**Background**

Plumbers and heating fitters cut plastic and multilayer pipe all day, often overhead or in a corner. One hand holds the pipe, so only one is free for the tool. Saws leave burrs and crooked ends, which then leak in push and press fittings. We need a hand-held pipe cutter that lives in a tool bag and is worked with one hand.

**Goals**

- Cut pipe of 16, 20, 25, 32 and 40 mm outside diameter, and 1 1/4 inch pipe of 42.2 mm.
- Cut right through the wall, leaving no strip, with a square end.
- Multiply the hand's force at least 7 times at the cutting edge.
- Finish a cut on any of these pipes, starting from fully open, in at most 10 hand movements.
- Hold the cut when the hand relaxes, and let the user back out of a started cut with at most 30 N from the thumb.
- Lock shut for carrying, and open again with the same hand.
- Let the user change a worn cutting edge with ordinary hand tools, without the rest of the tool coming apart.

**Constraints**

- Volume: about 60,000 a year.
- Size: at most 280 mm long and 35 mm thick, handles and controls included.
- Mass: at most 500 g.
- Hand span when open: at most 100 mm at the middle of the grip.
- Strength: no lasting deformation under a hand force of 300 N at the middle of the grip, at any point of the cut.
- Environment: building sites, with dust, damp and plastic swarf; loose among other tools in a bag.

The designer's answer:

**What the cut demands**

Positions are from the blade pivot, x towards the tail and y up. I take the hand's 300 N at 110 mm from the handle's pivot. The brief's factor of 7 then asks for at least 2,100 N at the edge, and whatever the pipe gives back must be held when the hand relaxes.

**1. A blade fed in steps**

A wheel cutter has to be carried round the pipe again and again, which is awkward in a corner. Plain shears do it in one squeeze, but the blade must swing about 82° (1.43 rad) to take in a 42 mm pipe and still cut through a 16 mm one. Within a 100 mm hand span the handle could be only 100 / 1.43 = 70 mm long, and with the edge 34 mm from the pivot that gives 2:1. So I use a ratchet: a toothed blade, a drive pawl in the moving handle and a holding pawl in the body.

**2. Leverage against the number of squeezes**

The lever turns 30° on a pin 56 mm from the blade pivot. The drive pawl's pin sits 18.6 mm from the lever pin.

- At first contact the pawl's line passes 17.7 mm from the lever pin: 300 × 110 / 17.7 = 1,860 N. The teeth give it a 44 mm arm, so the blade's point, 33.7 mm out, gets 1,860 × 44 / 33.7 = 2,430 N, or 8:1 before friction.
- At the end of the squeeze the arm is about 13 mm, so the pawl pushes with about 2,550 N and the point with about 3,400 N.

The tooth pitch is 7°. The first squeeze feeds 7.5° and each later one adds 7°, so the twelfth reaches 84.5°. Ten squeezes for the whole swing would need a pitch of about 8.6°, and the ratio at first contact would drop to 8.1 × 7 / 8.6 = 6.6. I keep the force and accept the extra squeezes.

**3. The blade**

It is 2.8 mm thick, in 420 stainless steel because the tool works damp. Its edge is a shallow V of 160°, whose point stands 5 mm proud of a straight edge, so the wall is pierced at or near it first. Behind the 22° edge bevel a slimmer one of 6.4° eases the blade through the wall. The gullets have a full 1 mm radius, because the tooth roots are the most stressed steel in the tool. After the last tooth the rim is smooth, so further squeezes are idle and the handles can always shut.

**4. The two pawls**

The drive pawl is a U of 2.2 mm C45 sheet, 13.2 mm wide, whose web pushes the tooth. Each leg bears on its 6 mm pin with 1,275 / (2.2 × 6) = 97 MPa.

The holding pawl hooks under teeth already fed. Spring-back loads it with 3,400 × 33.7 / 46 = 2,500 N. Its face lies within 2° of square to the line to its pin, so the load neither throws it out nor jams it in.

**5. A body split on the blade's plane**

A one-piece casting would need a core plate about 3 mm thick and tens of millimetres deep to form the blade's slot. Two halves, parted on the middle plane, give the slot, spring rooms and pawl room as open pockets. The slot is 3.1 mm wide, leaving the blade 0.3 mm in total.

Steel would weigh nearly three times as much for the same walls, so the halves and the lever are A380 aluminium. At the start of a cut pawl and pipe push the same way, and the blade pivot carries up to 2,550 + 3,400, about 6,000 N. The front half bears it over 5.45 mm: 3,000 / (7 × 5.45) = 79 MPa on average, against a yield of 160 MPa; the hole's edges carry more, as the check shows.

**6. Letting go, and staying shut**

One acetal slide, with a thumb button on each side, moves 12 mm down the body's rear edge. Its two plates straddle the blade and wedge both pawls out together. The holding pawl's cam rises at about 17° over the whole travel, which lowers the thumb force under load, though not enough at full spring-back. A torsion spring then swings the blade open.

For carrying, a small latch swings up out of the lever's tail and hooks over a post in the fixed handle. The handles' own opening springs keep it hooked.

**7. Changing the blade**

The blade turns on a 7 mm bolt with an M4 screw in its end. The screw seats on the bolt, which is 0.3 mm longer than its grip, so tightening can't pinch the blade. With the bolt out and the slide held down, the blade lifts out of the top of the slot. The bay between its shoulder and tail is open for this.

**How each piece is made at 60,000 a year**

Every piece can carry its own tool.

- **Body halves and lever:** die cast, reamed and powder coated, with bores, inner faces and the open stop masked. They need draft (1.5° outside, 4° in the body's pockets), 2.5 mm walls under the body's pockets and a lever channel open at the top.
- **Blade:** stamped from 3 mm strip with the teeth shaved, hardened, then ground on faces, pivot hole and bevels.
- **Drive pawl:** progressive die, hardened, nose ground. The inside bend radius is 3.3 mm, 1.5 thicknesses.
- **Holding pawl:** metal injection moulded, since it has a thick shank and a thin nose.
- **Pivot bolt and three like pins:** cold headed and hardened. A raised clip seat on the back half lets the stop pin be the same as the other two.
- **Slide, latch, grip pad:** injection moulded in acetal, PA6-GF30 and TPE. Side cores form the slide's slot and hollow the buttons and tabs.
- **Springs:** four torsion springs from a wire former, two coiled compression springs.
- **Label:** die-cut PET film.

**Bought parts**

- Three ISO 7380 M4 × 10 body screws
- One ISO 7380 M4 × 6 pivot screw with an M4 washer
- Three DIN 6799 clips, size 5
- A hardened ISO 8734 pin, 4 × 14, for the holding pawl
- An ISO 2338 pin, 4 × 22, for the latch

**Order of assembly**

1. Lay the holding pin, blade spring, lever spring, release spring and grip pad in the back half.
2. Lay in the slide with the holding pawl, then the holding spring.
3. Close with the front half; fit the stop pin and clip.
4. Hold the slide down, lower the blade into the slot, set its shoulder on the spring's hook and swing it open until the holes meet. Fit the pivot bolt and label.
5. Build the lever: drive pawl and spring on their pin, latch and spring on theirs.
6. Slide the lever's fork over the body's ears; fit pin and clip.
7. Tighten the body screws only now, when the pins have lined up the halves, then the pivot screw with threadlocker.

**Check against the brief**

- **Pipe sizes:** met. The open mouth is over 43 mm between cradle lip and blade point, for a pipe of 42.2 mm.
- **Cut right through:** met. At 84.5° the edge is 2.2 mm past the seat of a 16 mm pipe, and further past the larger ones.
- **Square end:** to be tested, with 0.3 mm of blade clearance.
- **Force ratio of 7:** to be tested at the blade's point, where a squeeze starts at 7.5 to 8:1 before friction and about 7:1 after it; missed further out along the edge, down to about 5:1 where it cuts the far wall of a 42 mm pipe, some 55 mm from the pivot.
- **Ten movements:** missed. It takes 12 squeezes, about 11 of them cutting on the largest pipe. Ten squeezes move the hand 10 × 57.6 = 576 mm and the edge 55 mm out by 81 mm, at best 7.1:1 before friction if no travel were lost; with this drive they would start at only 6.6 × 33.7 / 55 = 4.0:1 there. Which does the buyer want more: ten squeezes, or 7:1 at the far wall?
- **Holding the cut:** met as drawn by the holding pawl after every full squeeze, which carries the blade 7.5 − 5.2 = 2.3° past the catch; the strength of the pawl's pin and seats is open, as below.
- **Thumb force of 30 N:** missed at full spring-back, to be tested below it. I estimate 16 N free and 24 N with moderate spring-back, but at the full 2,500 N tooth friction at 0.1 alone asks for 250 × 26 / 30 × tan 17° = 66 N, so the cam or the holding face must change.
- **Locking shut:** missed for the blade: a knock on the slide in the bag lets it spring open. The slide needs a stop that blocks it while latched, but that the closing lever can't strike from the side. Legs under the thumb buttons won't do: with the slide down they hang in the lever's way, 26 mm above its pin. In acetal 2.5 mm thick each would carry about 39 N at its tip, so a squeeze of 2 × 39 × 26 / 110 = 18 N with the thumb still on the slide would snap both. For the handles, to be tested, and so is opening them with the same hand: a full squeeze frees the latch and its spring folds it away. The latch clears its post only within about half a degree of the shut stop, so first samples need a close look.
- **Blade change:** met; a 2.5 mm hex key frees one screw with its washer, then one bolt comes out, and the body screws stay in.
- **Length and thickness:** met, 254 mm open (limit 280) and 14.5 + 17.4 = 32 mm (limit 35) from the front thumb button to the end of the stop pin at the back. The longer pins for the lever's bosses cost 3 mm of that.
- **Mass:** to be weighed; I estimate 435 to 450 g.
- **Hand span:** met by a little as drawn, 99 mm over pad and lever at 110 mm from the lever pin, but not shown for production: 0.1 mm missing from the open stop, on its outer arm of about 12 mm, adds 0.1 × 110 / 12 = 0.9 mm. The stop's tolerance has to be worked out. The pad is only 2.5 mm thick for this; one of 6.3 mm would cushion better but make it 99 + 3.8 = 103 mm.
- **300 N without lasting deformation:** to be tested. Plain cheeks on the lever would bear on their pins over 3 mm with a mean of up to 66 MPa, and I estimate 170 to 220 MPa at the hole edges against 160. So bosses 1.5 mm high round both pins make it 4.5 mm, which gives 220 × 3 / 4.5 = 147 MPa at most if the edges share in the gain. The tooth roots (about 1,420 of 1,500 MPa) and the foot of the back half's pivot boss (about 157 of 160 MPa) have almost nothing in hand. All three need load tests, and so does the 4 mm holding pin: 2,500 N bends it at roughly 400 to 700 MPa, too much for an unhardened ISO 2338 pin, so it is a hardened ISO 8734. Its seats in the body bear 2,500 / (2 × 4 × 3.8) = 82 MPa on average. If edge and mean differ as in the lever, by at least 170 / 66 = 2.6, these seats and the pivot hole pass 200 MPa; unless a closer sum clears them, they need more length or steel bushes.
- **Dust and damp:** to be tested. Nothing is sealed; pivots and teeth rely on grease.

One more thing to watch: under full spring-back the drive pawl catches its next tooth with only about 1.3° of lever travel to spare, so the open stop must be masked from the powder coat. A usual 0.08 mm on each of its two faces, on an arm of about 7 mm, could take 0.16 / 7 = 0.023 rad, or all 1.3°.

**Still open, and not yet in the model that follows**

- A stop for the slide while latched: holds up release.
- A cam or holding face that keeps the thumb force within 30 N at full spring-back: holds up release.
- A closer sum for the holding pin's seats and the pivot hole, with more length or steel bushes if it doesn't clear them: holds up release, as it sets the castings.
- The open stop's tolerance, for the hand span: holds up release.
- The buyer's answer on squeezes and force: holds up release too, as it sets the blade's teeth.

design.py (build123d, millimetres) builds the pieces and their assembly, and ends with product, the parts list, where each made piece names the folder of its shop programs. Its other words: bodies: what moves as one, the first standing still; joins: how the copies of a body hold; joints: a tree, each at 0 in the pose drawn; after: joints that move first; stops: copies that meet at the end of a range; followers: pushed along until they touch; springs: their two ends; order: each copy with the way it comes from, and how far; show: about six seconds of the product at work; stands: false if it is held, hung or bolted down; yearly: how many are made in a year; spec: the ratings, loads, sizes and flows of such a product; turn: leaves its place by turning.

FILE: design.py
"""Ratcheting shears for plastic pipe. Pieces are drawn in the blade's plane: x to the tail, y up, z to the front."""
from functools import cache
from math import atan2, cos, degrees, radians, sin, sqrt, tan

from build123d import *


def polar(radius, angle, centre=(0, 0)):
    return centre[0] + radius * cos(radians(angle)), centre[1] + radius * sin(radians(angle))


def turned(point, angle, origin=(0, 0)):
    x, y = polar(point[1], angle + 90, polar(point[0], angle, origin))
    return (x, y, *point[2:])


# Outlines are lists of corners (x, y, radius). The body's and the blade's origin is the blade pivot.
PIVOT_HEIGHT = 65.5
LEVER_AT, STOP_AT = (32, -46), (9, -25)
HOLD_AT = (41.3, 32.3)  # the holding pawl's pin
LEVER_ANGLE, STROKE, SWING = -11.5, 30, 85.5
DRAFT, CORE_DRAFT = 1.5, 4

# Body halves
HALF, RIM, WALL, EDGE = 10, 11.5, 2.5, 0.8
SLOT, SLIDE_ROOM, PAWL_ROOM, EAR = 1.55, 3.7, 3.2, 6.6  # from the middle plane
CROWN_AT, CROWN_R, CROWN_ROUND = (50, -38), 77, 5.5
GRIP_AT, GRIP_R, GRIP_FROM, GRIP_TO = (62, 232.5), 200, -92.5, -61.5
BODY = [(-47.5, -47.9, 3), (-22, -71.2, 57), (27, -59, 20), (44, -48.5, 9), (38, -38.5, 4), (33.9, -35, 2), (26.3, 7, 1.5),
        (38, 13.8, 30), (52, 15.8, 3.5), (53.5, 4.5, 2), (56.8, -1.9, 1.5), (60.9, 0.6, 1), (60.3, 9.8, 4), (165, 44.8, 1.2),
        (158.2, 57.6, 1.2), (109, 30.4, 193), (53.3, 32.8, 0.8), (53, 39.2, 0.8), (16.7, 40.4, 75), (-14, 6, 15), (-12, -11.5, 1.5),
        (-0.5, -20.5, 5.5), (-5.2, -27, 3), (-11.5, -45, 4), (-34, -49.5, 10), (-44.5, -42.5, 2.6)]
CRADLE = [(-45.2, -48.3, 2), (-31, -53.3, 30), (-8.5, -48, 7), (-2.5, -27, 1.2), (-6, -26, 1), (-12.3, -44, 4), (-31, -48, 30), (-44.6, -43.7, 2)]
EAR_STEP = [(19, -70, 1), (50, -70, 1), (50, -34.4, 1), (33.5, -34.4, 1), (25, -40.2, 9), (17.2, -56.3, 2)]
BLADE_ROOM = [(-70, -70, 1), (-22.6, -70, 1), (-8.6, -50.3, 1), (1, -50.3, 1), (1, -45.5, 1), (23, -45.5, 1), (23, -70, 1), (58, -70, 1), (51.5, 16, 3), (34, 36, 3), (34, 50, 1), (-70, 50, 1)]  # floor of the slot
PAWL_POCKET = [(44, -2, 1), (58.3, -2, 1), (58.4, 7, 5), (57.6, 25, 8), (46.5, 37.3, 5), (36.4, 37.1, 4.8), (36.4, 22, 1), (44, 22, 1)]  # for the holding pawl
EAR_POCKET = [(19.5, -53.5, 0.9), (29, -53.5, 1), (38, -60, 1), (50, -60, 1), (50, -38.1, 1), (24.1, -38.1, 7.5), (24.1, -51.3, 0.9), (19.5, -51.3, 0.9)]  # for the lever spring
POCKETS = [
    [(-44, -47.7, 1.2), (-30, -57.5, 20), (-21.5, -60.5, 1.5), (-14.3, -50.3, 1.2), (-31, -51, 20)],
    [(-13.8, -62.5, 1.2), (-7, -63.4, 30), (4.5, -61.8, 1.5), (4.5, -52.8, 1.5), (-6.9, -52.8, 1.5)],
    [(-6, -46, 1.5), (4, -49.3, 3), (17, -49.3, 1.5), (23, -37, 1.5), (21.3, -26.3, 1.5), (6, -26.3, 1.5)],
    [(4, -14.6, 1.2), (9, -23.7, 1.5), (21, -23.7, 1.2), (18.7, -8.5, 1.2), (14.5, -13.8, 3)],
    [(-6, 11.5, 1.2), (15.3, 11.5, 1.5), (14.3, 26.5, 1.2), (4, 20.7, 40)],
    [(25, 12.5, 1.2), (38, 17, 30), (46, 18.3, 1.5), (46, 26, 1.5), (34.5, 26, 1.5), (34.5, 34.3, 1.5), (22.5, 31, 1.5)],
    [(48.5, 18.5, 1.5), (54, 18.5, 1.5), (56, 22, 1.5), (69.3, 22, 1.2), (69.3, 27.5, 1.2), (48.5, 27.5, 1.5)],
    [(80.5, 19, 1.5), (96, 24.3, 1.5), (94.5, 32.3, 1.5), (80.5, 30.6, 1.5)],
    [(98.5, 25.1, 1.5), (124.5, 33.8, 1.5), (122.5, 39, 1.5), (97, 32.7, 1.5)]]
LATCH_POCKET = [(128, 29, 1.5), (151.5, 37, 1.5), (150.2, 47, 2), (148.5, 49.8, 1.5), (125, 39.8, 1.5)]
POST_D = 3  # the latch's catch
SCREWS = [(10, -56), (75, 22), (155.5, 48.3)]
SPIGOT_PLAY = 0.6  # the spigots only guide the halves together; the pins in their reamed holes line them up
SPIGOT_D, SPIGOT_H, SCREW_HOLE, SCREW_SEAT, TAP_DEPTH = 6.5, 2.5, 4.5, 5.8, 8  # for ISO 7380 M4 x 10
SPRING_POCKET, SPRING_DEPTH = [(-9.3, -9.3, 9), (9.3, -9.3, 9), (9.3, 5.6, 1.2), (14, 5.6, 1.2), (14, 8.55, 1.2), (4, 8.55, 2), (1, 9.3, 9), (-9.3, 9.3, 9)], 6.2  # back half
# Room for the blade spring's moving leg, which rests on its front wall while the blade is out
HOOK_ROOM, HOOK_DEPTH = [(-8, 0, 1), (-8, -9.8, 1), (-2.8, -12.2, 10), (4.4, -11.9, 10), (10.2, -6.6, 1), (4, 0, 1)], 3.6
SIDE_POCKET = [(11.5, 3.3, 1.2), (11.5, -2.5, 1.2), (17.5, -2.5, 1.2), (16.6, 3.3, 1.2)]  # back half
FRONT_POCKET = [(2, 9, 1.2), (15.7, 9, 1.5), (17.5, -2.5, 1.5), (2, -2.5, 1.2)]
BOSS_D, HUB_D = 13.2, 10.5  # round the blade's pivot and the lever's
BOSS_ROUND = 1.2  # at the foot of the back half's pivot boss, which stands free inside the blade spring
SHOULDER, STOP_R = -128, (12.8, 17.2)  # the blade's blunt shoulder shuts on a boss in the slot
STOP_BOSS = [turned((r, y, 0.8), SHOULDER + SWING) for r, y in ((STOP_R[0], 0.04), (STOP_R[1], 0.04), (STOP_R[1] - 1.5, 4.5), (STOP_R[0] - 0.8, 4.5))]
LABEL_AT, LABEL_R, LABEL_SPAN, LABEL_T = (43, -27.5), (46.2, 56), (81.5, 136.5), 0.3
TRIANGLE = [(0.5, -36.5, 1), (17.3, -51.5, 1), (-3.2, -59.7, 1)]
ARROW = [(0, -0.7), (7.5, -0.7), (7.5, -2), (11, 0), (7.5, 2), (7.5, 0.7), (0, 0.7)]
ARROWS, RELIEF = [((21.8, 1.5), -81.5), ((159.8, 48), 199)], 0.3

# Pivot and pins
PIVOT_D, HEX_AF, HEX_TURN, HEX_SEAT, PIVOT_PLAY, DISH_D = 7, 9, -8, 7, 0.06, 12.5
WASHER_SEAT = 9
PIVOT_L = HEX_SEAT + WASHER_SEAT + 0.3
HEX_R, HEX_H, DOME_R = 5.3, 3.6, 11
PIVOT_TAP, THREAD, TAP_DRILL, RUN_OUT = 6.5, 4, 3.3, 1.2  # M4
PIN_D, PIN_PLAY, END_PLAY, HEAD_D, HEAD_H, HEAD_SUNK = 6, 0.12, 0.4, 7.2, 1.5, 0.8  # pins and teeth are greased
CLIP_D, CLIP_OUT, CLIP_T = 5, 11, 0.7  # DIN 6799
BORES = [(PIVOT_D, (0, 0)), (PIN_D, STOP_AT), (PIN_D, LEVER_AT)]
DOWEL_D, LATCH_PIN_L, LATCH_PIN_HOLE, LATCH_SINK = 4, 22, 3.99, 4.8  # both m6; the latch's is pressed into a reamed, countersunk hole
HOLD_PIN_L, HOLD_PIN_SEAT = 14, 7.1  # in blind reamed holes of both halves

# Blade
BLADE_T, BEVEL, EDGE_BEVEL, EDGE_T, EDGE_TIP = 2.8, 3.2, 11, 0.5, 0.06
CUTTING_EDGE = [(-64.6, 18.3), (-33.7, -0.2), (-11.7, -4.4)]  # the tip is rounded, to stay inside the shut jaw
TEETH, PITCH, FIRST_TOOTH, TIP_R, ROOT_R, ROOT_ROUND, LAND = 13, 7, -4, 47.6, 44.7, 0.6, 1.8  # the last tooth shuts the blade
GULLET_R, GULLET_ROUND = 44.3, 1  # a full round under each flank, a little deeper than the pawls seat
RIM_R, NOTCH_R, TAIL_END = 47.4, 45.6, -109  # a shallow notch before the first tooth holds the first stroke, and the rim after the last is smooth
TEARDROP = [(-31.7, 21.4, 4.2), (-31.2, 7, 2), (-21.5, 14, 6), (-23.5, 21.4, 4)]
EYE_AT, EYE_D = (-3.6, 19), 6

# Lever, from its pin, x along the rim
LEVER_HALF, RIM_Y, GRIP_ROUND = 11, 32, 4.5
CHEEK, CHEEK_D = 12.5, 12  # half width over the bosses round both pins, which lengthen their bearing
PIN_GRIP = 2 * CHEEK - HEAD_SUNK + END_PLAY
CLIP_BOSS = 2 * CHEEK - HALF  # on the back half, so that the stop pin is as long as the other two
PIN_GROOVE, PIN_L = CLIP_T + 0.05, PIN_GRIP + 2.2
PAWL_AT, LATCH_AT = (16.5, 8.5), (139, 27)
# The nose is the open stop, and the top of the front edge the shut one
LEVER_TOP = [(-11.75, -10.6, 1), (-10.15, -4.3, 0.7), (-8.6, -3.2, 0.5), (-7, 5.5, 8), (7.2, 9.3, 4), (6.75, 22.5, 10), (8.15, RIM_Y, 2), (122.5, RIM_Y, 1.5), (122.7, 24.6, 1.5),
             (131.6, 24.6, 1.5), (131.6, RIM_Y, 1), (153.8, RIM_Y, 0.8)]
LEVER_BOTTOM = [(153.3, 40), (153.3, 26, 20), (150.8, 10.3, 7), (80, 18.2, 130), (44, 11, 70), (-8, -19), (-20, -19), (-20, 40)]
LEVER_FLOOR = [(12, -4.4, 0.8), (43.2, 13.4, 72), (80, 20.7, 132), (148.6, 13, 4.5), (152, 40, 0)]
CHANNEL, PAD = 8, 6.9  # half widths at the rim and beside the pawl

# Drive pawl, from its pin: a channel of sheet, whose web pushes the tooth
PAWL_PLAY = 0.2
DRIVE_T, DRIVE_R, DRIVE_HALF, DRIVE_TOP, DRIVE_WEB, DRIVE_ANGLE = 2.2, 3.3, 6.6, 27, (-13.5, -1.5), -16.8
DRIVE_LEG = [(DRIVE_WEB[0], 19, 8), (-14.6, 11, 2), (-10.3, 6.5, 8), (-3.4, -5.6, 5.5), (7.8, -5.6, 5.5), (DRIVE_WEB[1], 19, 6)]
NOSE_BEVELS, NOSE_HALF = ((0.4, 20), (1.4, -35)), 3.8  # (depth under the top, angle): the nose lies flat on the tooth at both ends of the stroke

HOLD_HALF, HOLD_ANGLE = 3, 5.6
HOLD = [(6.1, -29.7, 1.8), (7.3, -32.6, 1.2), (12.4, -32.4, 1.5), (14, -20, 20), (14, -11.5, 15), (12.4, -5.3, 8), (3.2, 4.2, 4.2), (-4.2, 4.2, 4.2), (-4.2, -4.2, 4.2), (4.4, -4.2, 6), (7.2, -6.8, 3), (9, -18.2, 10)]
HOLD_FACE = 8.1  # its face lies along the tooth's flank, nearly square to the line from its pin, so that a thumb can draw it out under load
HOLD_NOSE = [(ROOT_R + 0.1, 0, ROOT_ROUND), (ROOT_R + 0.1, -1.2, ROOT_ROUND), (48, -4.7, 2), (51, -4.7, 0.5), (51.3, 3.5, 0.5), (48.3, 0, 2)]  # from the blade's pivot, x along the face

# Release slide, from the blade pivot, y along the body's rear edge
SLIDE_ANGLE, SLIDE_TRAVEL = 8.5, 12
PLATE_IN, PLATE_OUT, BUTTON_OUT = 1.65, 3.5, 14.5
BUTTON = [(28.9, -3.9, 0.8), (53, -0.9, 0.8), (53, 7.8, 3.5), (40, 7.8, 30), (28.9, 2.8, 1.2)]
DIMPLE_AT, DIMPLE_D = (41.5, 2), 4.6
PLATE = [(19.5, 18.5, 1), (19.5, -24, 1), (23.5, -24, 2), (38.7, -17.8, 7), (42.8, -10, 15), (44.8, -4.6, 0.7), (51.3, -1, 0.7), (51.3, 18.5, 1)]  # its edge wedges the drive pawl out
CAM = [(47.2, -4.5), (51.4, 9.5)]  # wedges the holding pawl out over the whole travel
BRIDGE_AT = (47.9, 12.9)  # the corner of the post that joins both sides
RAIL_X, RAIL_W, RAIL_Y, RAIL_OUT = 23, 3.8, (-12, 18.5), 7
COIL_D, COIL_WIRE, RELEASE_COIL_L, HOLD_COIL_L, HOLD_COIL_AT = 3.6, 0.4, 23, 12, (57, 17.5)

# Latch, from its pin, folded
LATCH_HALF, TAB_OUT, LATCH_SWING, POST_R, LATCH_PLAY = 2.5, 13.5, 80, 21.7, 0.5
LATCH = [(4, 4, 3.9), (-15, 4, 1), (-16, -0.9, 1), (-23.3, -1.8, 1.4), (-23.3, 1.9, 1.4), (-20.7, 1.9, 0.5), (-21.3, 4, 0.6), (-25.4, 4, 2.5), (-25.4, -5.4, 3.5), (4, -4, 3.9)]  # hook
TAB, TAB_RIBS = [(-15.8, -2.4, 0.8), (-9, -2.4, 0.8), (-9, 4.6, 0.8), (-15.8, 4.6, 0.8)], 4
PEG_AT, PEG_D = (-6.3, -2.8), 2
LATCHED = STROKE - 1.3
POST_AT = turned(polar(POST_R, 180 - LATCH_SWING, LATCH_AT), LEVER_ANGLE + LATCHED, LEVER_AT)

# Grip pad
PAD_H, NECK, RIB, RIB_TO, TREADS = 2.5, (1.5, 1.6), (3.2, 2.9), -65, 17  # T-rib (half width, depth)

# Torsion springs: wire, coil radius, whole turns, (direction, length) of the first and of the last leg, preload in degrees
DRIVE_SPRING = (1.1, 4.3, 6, (65.3, 25.7), (2.4, 16), 30)
LEVER_SPRING = (1.4, 6.6, 4, (180, 11.5), (8.9, 16), 26)
BLADE_SPRING = (0.8, 7.7, 4, (0, 13), (-81, 6), 45)
LATCH_SPRING = (0.5, 2.5, 7, (171.2, 8), (-91, 9), 30)
COIL_GAP, HOOK_R, HOOK_L = 0.1, 1.8, 2


def profile(corners):
    with BuildSketch() as sketch:
        with BuildLine():
            FilletPolyline([c[:2] for c in corners], radius=[c[2] if len(c) > 2 else 0 for c in corners], close=True)
        make_face()
    return sketch.face()


def disc(d, at=(0, 0)):
    return Face(Wire.make_circle(d / 2, Plane((*at, 0))))


def drafted(face, z0, z1, angle=DRAFT):
    """A prism that narrows from z0 to z1."""
    prism = Solid.extrude(face, (0, 0, abs(z1 - z0)))
    prism = prism.draft(prism.faces().sort_by(Axis.Z)[1:-1], Plane.XY, angle)
    return (prism if z1 > z0 else prism.mirror(Plane.XY)).moved(Pos(Z=z0))


def slab(corners, half):
    return Pos(Z=-half) * Solid.extrude(profile(corners), (0, 0, 2 * half))


def rounded(prism, radius):
    return prism.fillet(radius, prism.edges().group_by(Axis.Z)[-1])


def bore(d, at, z0, z1):
    return Solid.make_cylinder(d / 2, z1 - z0, Plane((*at, z0)))


def tapped(at, z, depth):
    """A blind thread upward from z, with the drill's run-out and point."""
    r, end = TAP_DRILL / 2, depth + RUN_OUT
    section = profile([(0, 0), (THREAD / 2, 0), (THREAD / 2, depth), (r, depth), (r, end), (0, end + r / tan(radians(59)))])
    return Pos(*at, z) * Solid.revolve(Plane.XZ * section, 360, Axis.Z)


def swept(corners, centre, start, arc):
    """A section (radius, z) swept about an axis along z."""
    plane = Plane((*centre, 0), x_dir=(*polar(1, start), 0), z_dir=(*polar(1, start - 90), 0))
    return Solid.revolve(plane * profile(corners), arc, Axis((*centre, 0), (0, 0, 1)))


def label_face(gap=0):
    (r0, r1), (a0, a1) = LABEL_R, LABEL_SPAN
    with BuildSketch() as sketch:
        with BuildLine():
            CenterArc(LABEL_AT, r0, a0, a1 - a0)
            CenterArc(LABEL_AT, r1, a0, a1 - a0)
            for a in LABEL_SPAN:
                Line(polar(r0, a, LABEL_AT), polar(r1, a, LABEL_AT))
        make_face()
        fillet(sketch.vertices(), 1.8)
        offset(amount=gap)
    return sketch.face()


def on_slide(corners):
    return profile([turned(c, SLIDE_ANGLE) for c in corners])


def rectangle(x0, x1, y0, y1, r):
    return [(x0, y0, r), (x1, y0, r), (x1, y1, r), (x0, y1, r)]


def blind(d, at, depth):
    """A reamed hole upward from the parting face, with the drill's run-out and point."""
    r, end = d / 2 - 0.1, depth + 0.5
    section = profile([(0, 0), (d / 2, 0), (d / 2, depth), (r, depth), (r, end), (0, end + r / tan(radians(59)))])
    return Pos(*at) * Solid.revolve(Plane.XZ * section, 360, Axis.Z)


@cache
def half_outside(front):
    """The outer form of a body half. Both are drawn as front halves; the back one is then mirrored."""
    with BuildPart() as half:
        add(rounded(drafted(profile(BODY), 0, HALF), EDGE))
        r, z = CROWN_R + 0.5, HALF + 0.3
        add(swept([(r, z, CROWN_ROUND + 1), (r, -4), (r + 4, -4), (r + 4, z + 2), (r - 9, z + 2), (r - 9, z)], CROWN_AT, 86, 70), mode=Mode.SUBTRACT)
        add(rounded(drafted(profile(CRADLE), 0, RIM), 0.6))
        add(drafted(profile(EAR_STEP), HALF + 1, EAR, 3), mode=Mode.SUBTRACT)
        if front:
            add(drafted(label_face(0.5), HALF + 0.5, HALF - 0.4, 10), mode=Mode.SUBTRACT)
            with BuildSketch(Plane.XY.offset(HALF)):
                add(profile(TRIANGLE))
                offset(amount=-0.8, mode=Mode.SUBTRACT)
                for at, angle in ARROWS:
                    add(profile([turned(c, angle, at) for c in ARROW]))
            extrude(amount=RELIEF)
            add(drafted(profile([(*polar(HEX_AF / 2 / cos(radians(30)) + 0.35, HEX_TURN + 60 * k), 0.5) for k in range(6)]), HALF + 1, HEX_SEAT, 3), mode=Mode.SUBTRACT)
            add(drafted(disc(DISH_D + 0.6), HALF + 0.3, HALF - 0.3, 40), mode=Mode.SUBTRACT)
            add(drafted(disc(HEAD_D + 0.8, STOP_AT), HALF + 1, HALF - HEAD_SUNK, 5), mode=Mode.SUBTRACT)
        else:  # seats for screws and clip
            add(drafted(disc(CLIP_OUT + 1.5, STOP_AT), HALF, CLIP_BOSS, 5))
            add(drafted(disc(10), HALF + 1, WASHER_SEAT, 5), mode=Mode.SUBTRACT)
            add([drafted(disc(8.9, at), HALF + 1, SCREW_SEAT, 5) for at in SCREWS], mode=Mode.SUBTRACT)
    return half.part

@cache
def half_casting(front):
    with BuildPart() as half:
        add(half_outside(front))
        (left, top, _), (_, bottom, _), *_, (right, _, _) = PLATE
        slide_pocket = rectangle(left - 0.6, right + 0.6, bottom - SLIDE_TRAVEL - 0.25, top + 0.8, 1.5)
        groove = rectangle(RAIL_X - RAIL_W / 2 - 0.28, RAIL_X + RAIL_W / 2 + 0.28, RAIL_Y[0] - RELEASE_COIL_L - 0.2, RAIL_Y[1] + 0.2, 0.8)
        x, y = HOLD_COIL_AT
        trough = rectangle(x - 3, x + HOLD_COIL_L + 0.1, y - COIL_D / 2 - 0.3, y + COIL_D / 2 + 0.3, 0.8)
        bosses = [drafted(disc(d, at), HALF - WALL, 0, 3) for d, at in ((BOSS_D, (0, 0)), (12, STOP_AT), (POST_D + 0.7, POST_AT))]
        add([rounded(drafted(profile(p), 0, HALF - WALL, CORE_DRAFT), 0.6) - bosses for p in (*POCKETS, LATCH_POCKET)], mode=Mode.SUBTRACT)
        across = [drafted(disc(HUB_D, LEVER_AT), PAWL_ROOM, 0, 3), drafted(profile(STOP_BOSS), SLOT, 0, 3)]
        for face, depth in ((profile(BLADE_ROOM), SLOT), (profile(PAWL_POCKET), PAWL_ROOM), (profile(EAR_POCKET), PAWL_ROOM), (on_slide(slide_pocket), SLIDE_ROOM), (profile(trough), COIL_D / 2 + 0.2)):
            add(rounded(drafted(face, 0, depth, CORE_DRAFT), 0.5) - across, mode=Mode.SUBTRACT)
        add(drafted(on_slide(groove), SLIDE_ROOM - 0.5, RAIL_OUT + 0.4, 3), mode=Mode.SUBTRACT)
        (neck, lip), (head, foot) = NECK, RIB
        channel = [(-1, 0), (foot + 0.5, 0), (foot + 0.25, head + 0.2), (lip - 0.05, head + 0.2), (lip - 0.2, neck + 0.1), (-1, neck + 0.1)]
        add(swept([(GRIP_R + r, z) for r, z in channel], GRIP_AT, GRIP_FROM + 0.9, RIB_TO - GRIP_FROM - 0.8), mode=Mode.SUBTRACT)
        if front:
            add([drafted(disc(SPIGOT_D, at), 0, -SPIGOT_H, 3) for at in SCREWS])
            add(rounded(drafted(profile(FRONT_POCKET), 0, HALF - WALL, CORE_DRAFT), 0.6) - drafted(disc(BOSS_D + 4), HALF - WALL, 0, 3), mode=Mode.SUBTRACT)
        else:
            ring = rounded(drafted(profile(SPRING_POCKET), 0, SPRING_DEPTH, CORE_DRAFT), 0.6) - bosses[0]
            add(ring.fillet(BOSS_ROUND, ring.faces().sort_by(Axis.Z)[-1].inner_wires()[0].edges()), mode=Mode.SUBTRACT)
            for p, depth in ((HOOK_ROOM, HOOK_DEPTH), (SIDE_POCKET, HALF - WALL)):
                add(rounded(drafted(profile(p), 0, depth, CORE_DRAFT), 0.6) - bosses[0], mode=Mode.SUBTRACT)
            add([drafted(disc(SPIGOT_D + SPIGOT_PLAY, at), 0, SPIGOT_H + 0.2, 3) for at in SCREWS], mode=Mode.SUBTRACT)
    return half.part

def make_front_half():
    with BuildPart() as half:
        add(half_casting(True))
        add([bore(d, at, 0, CLIP_BOSS) for d, at in BORES] + [blind(DOWEL_D, HOLD_AT, HOLD_PIN_SEAT)], mode=Mode.SUBTRACT)
        add([tapped(at, -SPIGOT_H, TAP_DEPTH) for at in SCREWS], mode=Mode.SUBTRACT)
    return half.part


def make_back_half():
    with BuildPart() as half:
        add(half_casting(False))
        add([bore(d, at, 0, CLIP_BOSS) for d, at in BORES] + [blind(DOWEL_D, HOLD_AT, HOLD_PIN_SEAT)], mode=Mode.SUBTRACT)
        add([bore(SCREW_HOLE, at, 0, RIM) for at in SCREWS], mode=Mode.SUBTRACT)
        mirror(about=Plane.XY, mode=Mode.REPLACE)
    return half.part


@cache
def lever_outside():
    nose = profile(LEVER_TOP[:-1] + [(160, RIM_Y), (160, 0), (26, 0), (6, -10.6, 30)])
    grip = profile(LEVER_BOTTOM)
    with BuildPart() as lever:
        add(rounded(drafted(nose, 0, LEVER_HALF), 0.6))
        add(rounded(drafted(grip, 0, LEVER_HALF), GRIP_ROUND), mode=Mode.INTERSECT)
        add([drafted(disc(CHEEK_D, at), LEVER_HALF - 1, CHEEK, 3) for at in ((0, 0), PAWL_AT)])
        mirror(about=Plane.XY)
        add([drafted(disc(HEAD_D + 0.9, at), CHEEK + 0.5, CHEEK - HEAD_SUNK, 10) for at in ((0, 0), PAWL_AT)], mode=Mode.SUBTRACT)
    return lever.part


def upright(face, y0, y1, angle):
    """A prism along y, of a face drawn in x and z, that narrows from y0 to y1."""
    return Rot(X=-90) * drafted(face, y0, y1, angle)


@cache
def lever_channel():
    """The room inside the lever, open at the top and between the cheeks of the fork."""
    top = LEVER_FLOOR[-1][1]
    half = CHANNEL + (top - RIM_Y) * tan(radians(DRAFT))
    with BuildPart() as room:
        extrude(profile([(-20, top), (-18, -20), (10.5, -20)] + LEVER_FLOOR), LEVER_HALF, both=True)
        add(upright(profile(rectangle(-30, 160, -half, half, 0)), top, -25, DRAFT), mode=Mode.INTERSECT)
        corners = [e for e in room.edges() if abs(e.center().Z) > 5 and e.bounding_box().min.X > LEVER_FLOOR[0][0] and e.center().Y < top - 1]
        fillet(corners, 1.2)
        x, y = PAWL_AT
        add([upright(profile(rectangle(x - 5, x + 5, *sorted((s * (PAD - 0.35), s * 12)), 1.2)), -8, y + 5, DRAFT) for s in (1, -1)], mode=Mode.SUBTRACT)
        x, y = LATCH_AT
        add(upright(profile(rectangle(x - 5.3, x - 2.6, -12, 12, 0)), 10, y - 6, 2), mode=Mode.SUBTRACT)
    return room.part


def make_lever():
    with BuildPart() as lever:
        add(lever_outside())
        add(lever_channel(), mode=Mode.SUBTRACT)
        add([bore(d, at, -CHEEK - 1, CHEEK + 1) for d, at in ((PIN_D, (0, 0)), (PIN_D, PAWL_AT), (LATCH_PIN_HOLE, LATCH_AT))], mode=Mode.SUBTRACT)
        add(drafted(disc(LATCH_SINK, LATCH_AT), LEVER_HALF, LEVER_HALF - 1, 45), mode=Mode.SUBTRACT)
    return lever.part


def blade_teeth():
    """From the tail's end to the sector's rear corner."""
    notch = FIRST_TOOTH + PITCH
    rim = [(*polar(RIM_R + 0.1, notch + 8), 2), (*polar(RIM_R + 0.1, notch), 0.4), (*polar(NOTCH_R, notch), ROOT_ROUND), (*polar(NOTCH_R, notch - 1.7), 1), (*polar(RIM_R, notch - 4), 2)]
    for k in range(TEETH):
        a = FIRST_TOOTH - k * PITCH
        rim += [(*polar(TIP_R if k else RIM_R, a), 0.5), (*polar(GULLET_R, a), GULLET_ROUND), (*polar(GULLET_R, a - LAND), GULLET_ROUND)]
    return [(*polar(TIP_R, TAIL_END), 0.6), (*polar(ROOT_R + 0.2, TAIL_END + 9), 30)] + rim[::-1]


def blade_outline():
    """The bay between shoulder and tail is open, so that the blade comes out of the shut body once its pivot is drawn."""
    tip, point, _ = CUTTING_EDGE
    back = [(8, 31.8, 25), (-44.3, 36, 2), (-45.5, 35.6, 3), (-59.3, 36.5, 16.5), (*tip, 2), (*point, 0.5), (-9.6, -4.8, 0.8)]
    hub = [(-11.5, -10.6, 1), (*polar(16, SHOULDER), 0.6), (*polar(9, SHOULDER), 1), (3, -13, 8), (10.2, -3.5, 2), turned((PIN_D / 2, 23, 3), -20, STOP_AT)]
    return back + hub + [turned((PIN_D / 2, -2.5, 8), -20, STOP_AT), (2.8, -35.3, 20), (-8.7, -37.6, 5)] + blade_teeth()


def make_blade():
    with BuildPart() as blade:
        with BuildSketch():
            add(profile(blade_outline()))
            add([profile(TEARDROP), disc(PIVOT_D), disc(EYE_D, EYE_AT)], mode=Mode.SUBTRACT)
        extrude(amount=BLADE_T / 2, both=True)
        tip, point, heel = (Vector(p) for p in CUTTING_EDGE)
        for start, end in ((point, tip + (tip - point) * 0.3), (heel, point + (point - heel) * 0.3)):
            along = (end - start).normalized()
            for z, angle in ((EDGE_T / 2, BEVEL), (EDGE_TIP / 2, EDGE_BEVEL)):
                for side in (1, -1):
                    with BuildSketch(Plane(start, x_dir=along.cross(Vector(0, 0, 1)), z_dir=along)):
                        Polygon(*[(x, side * (z + rise * tan(radians(angle)))) for x, rise in ((-0.1, -0.1), (25, 25), (-0.1, 25))], align=None)
                    extrude(amount=(end - start).length, dir=along, mode=Mode.SUBTRACT)
    return blade.part


def make_holding_pawl():
    with BuildPart() as pawl:
        add(drafted(profile(HOLD), 0, HOLD_HALF, 0.5))
        add(drafted(profile([turned(c, HOLD_FACE, (-HOLD_AT[0], -HOLD_AT[1])) for c in HOLD_NOSE]), 0, BLADE_T / 2, 0.5))
        mirror(about=Plane.XY)
        Cylinder((DOWEL_D + PAWL_PLAY) / 2, 2 * HOLD_HALF, mode=Mode.SUBTRACT)
    return pawl.part


def make_drive_pawl():
    (nose, heel), tangent = DRIVE_WEB, DRIVE_TOP - DRIVE_T - DRIVE_R
    with BuildPart() as pawl:
        with BuildSketch(Plane.YZ.offset(nose)):
            with Locations((DRIVE_TOP, 0)):
                RectangleRounded(20, 2 * DRIVE_HALF, DRIVE_R + DRIVE_T, align=(Align.MAX, Align.CENTER))
            offset(amount=-DRIVE_T, mode=Mode.SUBTRACT)
            split(bisect_by=Plane.YZ.offset(tangent))
        extrude(amount=heel - nose)
        for z in (-DRIVE_HALF, DRIVE_HALF - DRIVE_T):
            with BuildSketch(Plane.XY.offset(z)):
                add(profile([(nose, tangent), *DRIVE_LEG, (heel, tangent)]))
                Circle((PIN_D + PAWL_PLAY) / 2, mode=Mode.SUBTRACT)
            extrude(amount=DRIVE_T)
        for depth, angle in NOSE_BEVELS:
            start = (nose, DRIVE_TOP - depth)
            x, y = polar(6, angle, start)
            extrude(profile([start, (x, y), (nose, y)]), NOSE_HALF, both=True, mode=Mode.SUBTRACT)
    return pawl.part


@cache
def release_outside():
    with BuildPart() as slide:
        add(drafted(profile(PLATE), 0, PLATE_OUT, 1))
        add(rounded(drafted(profile(BUTTON), 0, BUTTON_OUT, 1), 0.7))
        add(drafted(profile(rectangle(RAIL_X - RAIL_W / 2, RAIL_X + RAIL_W / 2, *RAIL_Y, 0.6)), PLATE_OUT, RAIL_OUT, 3))
        add(drafted(disc(DIMPLE_D, DIMPLE_AT), BUTTON_OUT, BUTTON_OUT - 0.3, 40), mode=Mode.SUBTRACT)
        mirror(about=Plane.XY)
    return slide.part


@cache
def release_rooms():
    """The blade's slot, the holding pawl's room and the hollows of both buttons, all open downward."""
    x, y = BRIDGE_AT
    post = slab([(x, y, 0.8), (60, y), (60, 30), (x - 0.4, 30)], 5)
    slot = upright(profile(rectangle(10, 56, -PLATE_IN - 0.42, PLATE_IN + 0.42, 0)), -30, 21, 0.5) - post
    pawl = upright(profile(rectangle(10, 57, -PLATE_OUT - 0.4, PLATE_OUT + 0.4, 0)), -30, 21, 0.5) & slab([(CAM[0][0] - 0.5, -30), (56, -30), (56, CAM[1][1]), *CAM[::-1]], 5)
    roof = slab([(25, -35), (56, -35), (56, 5.8), (40.5, 5.8, 20), (25, -1)], 15)
    return [slot + pawl] + [upright(profile(rectangle(30.5, 51.4, *sorted((s * 5.2, s * (BUTTON_OUT - 1.7))), 1)), -30, 10, 0.5) & roof for s in (1, -1)]


def make_release():
    with BuildPart() as slide:
        add(release_outside())
        add(release_rooms(), mode=Mode.SUBTRACT)
    return slide.part


@cache
def latch_outside():
    (x0, y0, _), _, (x1, y1, _), _ = TAB
    step = (y1 - y0 - 1) / TAB_RIBS
    with BuildPart() as latch:
        add(drafted(profile(LATCH), 0, LATCH_HALF, 1))
        add(drafted(profile(TAB), 0, TAB_OUT - 0.6, 1))
        for k in range(TAB_RIBS):
            y = y0 + 0.5 + (k + 0.5) * step
            add(drafted(profile(rectangle(x0 + 0.5, x1 - 0.5, y - 0.6, y + 0.6, 0.4)), TAB_OUT - 0.6, TAB_OUT, 20))
        mirror(about=Plane.XY)
        add(drafted(disc(7.6), -LATCH_HALF, 0.4 - CHANNEL, 1))
        add(drafted(disc(PEG_D, PEG_AT), LATCH_HALF, CHANNEL - 0.4, 1))  # the spring's inner leg bears at its root
        add(drafted(disc(DOWEL_D + LATCH_PLAY), CHANNEL, -CHANNEL, 0.5), mode=Mode.SUBTRACT)
    return latch.part


def latch_rooms():
    """The hollows under both tabs."""
    (x0, _, _), _, (x1, y1, _), _ = TAB
    return [upright(profile(rectangle(x0 + 1.6, x1 - 1.6, *sorted((s * 1.2, s * (TAB_OUT - 2.2))), 0.8)), -10, y1 - 1.8, 0.5) for s in (1, -1)]


def make_latch():
    with BuildPart() as latch:
        add(latch_outside())
        add(latch_rooms(), mode=Mode.SUBTRACT)
    return latch.part


def make_grip_pad():
    (neck, lip), (head, foot) = NECK, RIB
    arc = GRIP_TO - GRIP_FROM
    with BuildPart() as pad:
        r = GRIP_R
        add(swept([(r, 0), (r - PAD_H, 0), (r - PAD_H + 0.3, HALF - 0.2, 1.6), (r - 0.1, HALF, 0.4)], GRIP_AT, GRIP_FROM, arc))
        add(swept([(r - 1, 0), (r + foot, 0), (r + foot - 0.1, head), (r + lip + 0.1, head), (r + lip, neck), (r - 1, neck)], GRIP_AT, GRIP_FROM + 1, RIB_TO - GRIP_FROM - 1))
        end = [(0, 1, 0), (0, 3, 0), (-8, 3, 0), (-8, -12, 0), (-PAD_H - 0.2, -12, 0), (-PAD_H - 0.2, -2.5, 8)]
        add(drafted(profile([turned((r + x, y, c), GRIP_TO, GRIP_AT) for x, y, c in end]), HALF + 1, 0, 1), mode=Mode.SUBTRACT)
        for k in range(TREADS):
            corners = [turned(c, GRIP_FROM + 1.5 + k * 1.68, GRIP_AT) for c in rectangle(r - 8, r - PAD_H / 2, -1.7, 1.7, 0.8)]
            add(drafted(profile(corners), HALF + 0.5, 4, 3), mode=Mode.SUBTRACT)
        mirror(about=Plane.XY)
    return pad.part


def make_label():
    with BuildPart() as label:
        extrude(label_face(), LABEL_T)
    return label.part


def make_pivot_bolt():
    """From the underside of the head; the screw seats on its end, so that it can't pinch the blade."""
    with BuildPart() as bolt:
        with BuildSketch(Plane.XZ):
            with BuildLine():
                r, length = (PIVOT_D - PIVOT_PLAY) / 2, PIVOT_L
                rim = (HEX_R, HEX_H - DOME_R + sqrt(DOME_R ** 2 - HEX_R ** 2))
                Polyline((0, HEX_H), (0, -length), (r - 0.3, -length), (r, 0.3 - length), (r, 0), (HEX_R, 0), rim)
                RadiusArc(rim, (0, HEX_H), -DOME_R)
            make_face()
        revolve(axis=Axis.Z)
        with BuildSketch():
            RegularPolygon(HEX_AF / 2, 6, major_radius=False)
        extrude(amount=length, both=True, mode=Mode.INTERSECT)
        add(tapped((0, 0), -length, PIVOT_TAP), mode=Mode.SUBTRACT)
    return bolt.part


def make_pin():
    """From the underside of the head."""
    r, grip, groove, end = (PIN_D - PIN_PLAY) / 2, PIN_GRIP, PIN_GRIP + PIN_GROOVE, PIN_L
    with BuildPart() as pin:
        with BuildSketch(Plane.XZ):
            add(profile([(0, HEAD_H), (0, -end), (r, -end, 0.5), (r, -groove), (CLIP_D / 2, -groove), (CLIP_D / 2, -grip), (r, -grip), (r, 0), (HEAD_D / 2, 0, 0.2), (HEAD_D / 2, HEAD_H, 0.6)]))
        revolve(axis=Axis.Z)
    return pin.part


def coil_turn(spring):
    _, _, turns, (first, _), (last, _), _ = spring
    return last - first - 180 + 360 * turns


def coil_length(spring):
    return (spring[0] + COIL_GAP) * coil_turn(spring) / 360


def leg_tips(spring):
    _, r, _, (a0, l0), (a1, l1), _ = spring
    return Vector(*polar(l0, a0, polar(r, a0 + 90)), -coil_length(spring) / 2), Vector(*polar(l1, a1, polar(r, a1 - 90)), coil_length(spring) / 2)


def torsion_spring(spring, hook=None):
    """Wound anticlockwise about z from the first leg to the last; a hook ends the first leg flat, or the last one along z."""
    wire, r, _, (a0, _), (a1, _), _ = spring
    start, end = leg_tips(spring)
    out0, out1 = Vector(polar(1, a0)), Vector(polar(1, a1))
    with BuildPart() as part:
        with BuildLine() as path:
            coil = Pos(Z=start.Z) * Rot(Z=a0 + 90) * Edge.make_helix(wire + COIL_GAP, coil_length(spring), r)
            add(coil)
            for tip, out, at, way in ((start, out0, coil @ 0, -(coil % 0)), (end, out1, coil @ 1, coil % 1)):
                Spline(at, at + out * 2, tangents=(way, out))
                Line(at + out * 2, tip)
            if hook:
                tip, out, side = (start, out0, Vector(polar(1, a0 + 90))) if hook == "first" else (end, out1, Vector(0, 0, 1))
                bend = TangentArc(tip, tip + (out + side) * HOOK_R, tangent=out)
                Line(bend @ 1, bend @ 1 + side * HOOK_L)
        with BuildSketch(Plane(path.wire() @ 0, z_dir=path.wire() % 0)):
            Circle(wire / 2)
        sweep(path=path.wire())
    return part.part

def make_drive_spring():
    return torsion_spring(DRIVE_SPRING, "first")


def make_lever_spring():
    return torsion_spring(LEVER_SPRING)


def make_blade_spring():
    return torsion_spring(BLADE_SPRING, "last")


def make_latch_spring():
    return torsion_spring(LATCH_SPRING)


def coil_spring(length):
    with BuildPart() as spring:
        with BuildSketch():
            Circle(COIL_D / 2)
            Circle(COIL_D / 2 - COIL_WIRE, mode=Mode.SUBTRACT)
        extrude(amount=length)
    return spring.part


def make_release_spring():
    return coil_spring(RELEASE_COIL_L)


def make_holding_spring():
    return coil_spring(HOLD_COIL_L)


def make_screw(length, head_d=7.6, head_h=2.2):
    with BuildPart() as screw:
        with BuildSketch(Plane.XZ):
            add(profile([(0, head_h), (0, -length), (1.55, -length), (2, 0.45 - length), (2, 0), (head_d / 2, 0), (head_d / 2, head_h, head_h * 0.6)]))
        revolve(axis=Axis.Z)
        with BuildSketch(Plane.XY.offset(head_h)):
            RegularPolygon(1.25, 6, major_radius=False)
        extrude(amount=-1.3, mode=Mode.SUBTRACT)
    return screw.part


def make_washer():
    with BuildPart() as washer:
        with BuildSketch():
            Circle(9 / 2)
            Circle(4.3 / 2, mode=Mode.SUBTRACT)
        extrude(amount=0.8)
    return washer.part


def make_clip():
    with BuildPart() as clip:
        with BuildSketch():
            Circle(CLIP_OUT / 2)
            Circle(CLIP_D / 2, mode=Mode.SUBTRACT)
            Rectangle(CLIP_OUT, 0.84 * CLIP_D, align=(Align.MIN, Align.CENTER), mode=Mode.SUBTRACT)
        extrude(amount=CLIP_T)
    return clip.part


def make_dowel(length):
    with BuildPart() as pin:
        Cylinder(DOWEL_D / 2, length, align=(Align.CENTER, Align.CENTER, Align.MIN))
        chamfer(pin.edges().filter_by(GeomType.CIRCLE), 0.4)
    return pin.part


STAND = Pos(Z=PIVOT_HEIGHT) * Rot(X=90)
DRIVE_AT, TAIL_AT = (turned(at, LEVER_ANGLE, LEVER_AT) for at in (PAWL_AT, LATCH_AT))
COIL_AT = turned((RAIL_X, RAIL_Y[0]), SLIDE_ANGLE)
COIL_Z, BLADE_SPRING_Z, LATCH_SPRING_Z = -5.4, -4.1, 4.9


def place(at=(0, 0), z=0, angle=0):
    return STAND * Pos(*at, z) * Rot(Z=angle)


def spot(at=(0, 0), z=0):
    return list(place(at, z).position)


if __name__ == "__main__":
    pin, clip, screw = make_pin(), make_clip(), make_screw(10)
    pins = [(at, face - HEAD_SUNK + END_PLAY / 2) for at, face in ((LEVER_AT, CHEEK), (DRIVE_AT, CHEEK), (STOP_AT, HALF))]
    assembly = Compound(children=[
        place() * make_back_half(),  # Back half-1
        place() * make_front_half(),  # Front half-1
        place() * make_blade(),  # Blade-1
        place(LEVER_AT, 0, LEVER_ANGLE) * make_lever(),  # Lever-1
        place(DRIVE_AT, 0, DRIVE_ANGLE) * make_drive_pawl(),  # Drive pawl-1
        place(HOLD_AT, 0, HOLD_ANGLE) * make_holding_pawl(),  # Holding pawl-1
        place(angle=SLIDE_ANGLE) * make_release(),  # Release slide-1
        place(TAIL_AT, 0, LEVER_ANGLE) * make_latch(),  # Latch-1
        place() * make_grip_pad(),  # Grip pad-1
        place(z=HALF - 0.4) * make_label(),  # Label-1
        place(z=HEX_SEAT, angle=HEX_TURN) * make_pivot_bolt(),  # Pivot bolt-1
        *[place(at, z) * pin for at, z in pins],  # Pin
        *[place(at, z - PIN_GRIP - CLIP_T) * clip for at, z in pins],  # Clip
        place(TAIL_AT, -LATCH_PIN_L / 2) * make_dowel(LATCH_PIN_L),  # Latch pin-1
        place(HOLD_AT, -HOLD_PIN_L / 2) * make_dowel(HOLD_PIN_L),  # Holding pin-1
        place(DRIVE_AT) * make_drive_spring(),  # Drive spring-1
        place(LEVER_AT) * make_lever_spring(),  # Lever spring-1
        place(HOLD_COIL_AT) * Rot(Y=90) * make_holding_spring(),  # Holding spring-1
        place(z=BLADE_SPRING_Z) * make_blade_spring(),  # Blade spring-1
        place(TAIL_AT, LATCH_SPRING_Z, LEVER_ANGLE) * make_latch_spring(),  # Latch spring-1
        place(COIL_AT, COIL_Z, SLIDE_ANGLE) * Rot(X=90) * make_release_spring(),  # Release spring-1
        *[place(at, -SCREW_SEAT) * Rot(X=180) * screw for at in SCREWS],  # Body screw
        place(z=HEX_SEAT - PIVOT_L - 0.8) * make_washer(),  # Washer-1
        place(z=HEX_SEAT - PIVOT_L - 0.8) * Rot(X=180) * make_screw(6),  # Pivot screw-1
    ])


def legs(copy, spring, at, first, last):
    a, b = (list((at * Pos(tip)).position) for tip in leg_tips(spring))
    return {"copy": copy, "from": [first, a], "to": [last, b]}


RED, AXIS, DOWN = "#ee1219 paint", [0, -1, 0], [sin(radians(SLIDE_ANGLE)), 0, -cos(radians(SLIDE_ANGLE))]
STROKES, FED, HELD = TEETH - 1, 7.5, 5.2  # the first squeeze turns the blade to FED, and the holding pawl keeps HELD; each further one adds a tooth
SHUT, LAST_HELD = (first + (STROKES - 1) * PITCH for first in (FED, HELD))
HOOK_AT = tuple(leg_tips(BLADE_SPRING)[1] + Vector(polar(HOOK_R, BLADE_SPRING[4][0])))[:2]
HAND, ON_PIPE = 300, 3400  # newtons: at mid-grip, and what this gives at the blade's point at the end of a squeeze

FROM_FRONT, FROM_BACK, FROM_ABOVE, CLIP_ON = ({"from": way, "travel": 40} for way in ([0, -1, 0], [0, 1, 0], [0.2, 0, 1], [-1, 0, 0]))
MADE = {"Front half": ("aluminium A380", RED), "Back half": ("aluminium A380", RED), "Lever": ("aluminium A380", RED),
        "Blade": ("stainless steel 420", "stainless steel"),
        "Drive pawl": ("steel C45", "blackened steel"), "Holding pawl": ("alloy steel 42CrMo4", "blackened steel"),
        "Pivot bolt": ("bolt steel 23MnB4", "blackened steel"), "Pin": ("bolt steel 23MnB4", "blackened steel"),
        "Release slide": ("acetal (POM)", "black plastic"),
        "Latch": ("PA6-GF30", "black plastic"), "Grip pad": ("TPE", "black rubber"), "Label": ("PET", "black plastic"),
        **{f"{name} spring": ("spring steel", "steel") for name in ("Drive", "Holding", "Lever", "Blade", "Latch", "Release")}}
BOUGHT = {"Body screw": "ISO7380 M4x10", "Pivot screw": "ISO7380 M4x6", "Washer": "ISO7089 M4", "Clip": "DIN6799 5", "Latch pin": "ISO2338 4x22", "Holding pin": "ISO8734 4x14"}
product = {
    "name": "Ratcheting plastic pipe shears, 42 mm",
    "yearly": 60000,
    "pieces": {**{name: {"folder": name.lower().replace(" ", "_"), "material": material, "finish": finish} for name, (material, finish) in MADE.items()},
               **{name: {"bought": size, "finish": "blackened steel"} for name, size in BOUGHT.items()}},
    "bodies": {"frame": ["Back half-1"], "blade": ["Blade-1"], "lever": ["Lever-1", "Pin-2", "Clip-2", "Latch pin-1", "Drive spring-1", "Latch spring-1"], "drive pawl": ["Drive pawl-1"],
               "holding pawl": ["Holding pawl-1"], "release": ["Release slide-1"], "latch": ["Latch-1"]},
    "joins": [["Label-1", "Front half-1", "glue"], ["Pivot screw-1", "Pivot bolt-1", "glue"], ["Latch pin-1", "Lever-1", "press"], *[[f"Clip-{k}", f"Pin-{k}", "snap"] for k in (1, 2, 3)]],
    "joints": [
        {"name": "squeeze", "type": "hinge", "on": "frame", "moves": "lever", "at": spot(LEVER_AT), "axis": AXIS, "range": [0, STROKE]},
        {"name": "cut", "type": "hinge", "on": "frame", "moves": "blade", "at": spot(), "axis": AXIS, "range": [0, SWING]},
        # The drive pawl can be pulled further back by hand than the teeth and the release lift it
        {"name": "drive", "type": "hinge", "on": "lever", "moves": "drive pawl", "at": spot(DRIVE_AT), "axis": AXIS, "range": [-48, 6]},
        {"name": "hold", "type": "hinge", "on": "frame", "moves": "holding pawl", "at": spot(HOLD_AT), "axis": AXIS, "range": [-HOLD_ANGLE - 0.5, 1.6]},
        {"name": "release", "type": "slide", "on": "frame", "moves": "release", "at": spot(COIL_AT), "axis": DOWN, "range": [0, SLIDE_TRAVEL]},
        {"name": "latch", "type": "hinge", "on": "lever", "moves": "latch", "at": spot(TAIL_AT), "axis": AXIS, "range": [-LATCH_SWING, 0], "after": {"squeeze": STROKE}}],
    "stops": [{"joint": joint, "at": at, "between": [a + "-1", b]} for joint, at, a, b in (
        *[("squeeze", end, "Lever", f"{half} half-1") for end in (0, STROKE) for half in ("Front", "Back")], ("cut", 0, "Blade", "Pin-3"), ("cut", SWING, "Blade", "Back half-1"),
        ("release", 0, "Release slide", "Back half-1"), ("release", SLIDE_TRAVEL, "Release slide", "Back half-1"), ("latch", 0, "Latch", "Lever-1"), ("latch", -LATCH_SWING, "Latch", "Back half-1"))],
    "followers": [{"joint": "drive", "between": ["Drive pawl-1", "Blade-1", "Release slide-1"], "toward": 1},
                  {"joint": "hold", "between": ["Holding pawl-1", "Blade-1", "Release slide-1"], "toward": -1}],
    "springs": [legs("Drive spring-1", DRIVE_SPRING, place(DRIVE_AT), "drive pawl", "lever"),
                legs("Lever spring-1", LEVER_SPRING, place(LEVER_AT), "frame", "lever"),
                legs("Blade spring-1", BLADE_SPRING, place(z=BLADE_SPRING_Z), "frame", "blade"),
                legs("Latch spring-1", LATCH_SPRING, place(TAIL_AT, LATCH_SPRING_Z, LEVER_ANGLE), "latch", "lever"),
                {"copy": "Release spring-1", "from": ["release", spot(COIL_AT, COIL_Z)], "to": ["frame", spot(polar(RELEASE_COIL_L, SLIDE_ANGLE - 90, COIL_AT), COIL_Z)]},
                {"copy": "Holding spring-1", "from": ["holding pawl", spot(HOLD_COIL_AT)], "to": ["frame", spot(polar(HOLD_COIL_L, 0, HOLD_COIL_AT))]}],
    "order": [
        {"put": ["Back half-1"]},
        {"put": ["Holding pin-1", "Blade spring-1", "Lever spring-1", "Release spring-1", "Grip pad-1"], **FROM_FRONT},
        {"group": "release", "steps": [{"put": ["Release slide-1"]}, {"put": ["Holding pawl-1"], "from": [1, 0, 0], "travel": 30}]},
        {"put": ["@release"], **FROM_FRONT},
        {"put": ["Holding spring-1"], **FROM_FRONT},
        {"put": ["Front half-1"], **FROM_FRONT},
        {"put": ["Pin-3"], **FROM_FRONT},
        {"put": ["Clip-3"], **CLIP_ON},
        # With the release held down, the blade goes into the slot from above, sets its shoulder on the spring's hook, and is swung open about it until the holes meet
        {"put": ["Blade-1"], "turn": {"at": spot(HOOK_AT), "axis": AXIS, "angle": 70}, "path": [[-4, 0, 4], [0, 0, 100]]},
        {"put": ["Pivot bolt-1", "Label-1"], **FROM_FRONT},
        {"group": "lever", "steps": [
            {"put": ["Lever-1"]},
            {"group": "drive", "steps": [{"put": ["Drive pawl-1"]}, {"put": ["Drive spring-1"], "from": [1, 0, 0], "travel": 30}]},
            {"put": ["@drive"], **FROM_ABOVE},
            {"put": ["Pin-2"], **FROM_FRONT},
            {"put": ["Clip-2"], **CLIP_ON},
            {"put": ["Latch-1"], **FROM_ABOVE},
            {"put": ["Latch spring-1"], **FROM_ABOVE},
            {"put": ["Latch pin-1"], **FROM_FRONT}]},
        {"put": ["@lever"], "from": [1, 0, -1], "travel": 60},
        {"put": ["Pin-1"], **FROM_FRONT},
        {"put": ["Clip-1"], **CLIP_ON},
        # The screws are tightened once all pins line the halves up
        {"put": ["Body screw-1", "Body screw-2", "Body screw-3", "Washer-1"], **FROM_BACK},
        {"put": ["Pivot screw-1"], **FROM_BACK}],
    "show": [*[{"move": move, "seconds": seconds} for k in range(STROKES - 1) for move, seconds in (
                 ({"squeeze": STROKE, "cut": FED + k * PITCH}, 0.22), ({"squeeze": 22, "cut": HELD + k * PITCH}, 0.06), ({"squeeze": 0}, 0.14))],
             *[{"move": move, "seconds": 0.3} for move in (
                 {"squeeze": STROKE, "cut": SHUT}, {"latch": -LATCH_SWING}, {"squeeze": LATCHED, "cut": SHUT - 0.3}, {"squeeze": STROKE, "cut": SHUT}, {"latch": 0},
                 {"squeeze": 0, "cut": LAST_HELD}, {"release": SLIDE_TRAVEL}, {"cut": 0}, {"release": 0})]],
    "stands": False,
    "spec": {"size": [254, 32, 123], "grams": 435,
             "work": [{"drive": "squeeze", "by": "hand", "out": "cut", "travel": PITCH, "newtons": 70000}],  # N mm on the blade, at the start of a squeeze
             "loads": [{"joint": "squeeze", "newtons": HAND}, {"on": "Blade-1", "newtons": ON_PIPE, "way": [0, 0, 1], "at": spot(CUTTING_EDGE[1])},
                       *[{"on": f"{half} half-1", "newtons": ON_PIPE / 2, "way": [0.2, 0, -1], "at": spot((-24, -46.5), z)} for half, z in (("Front", 6), ("Back", -6))]]},
}
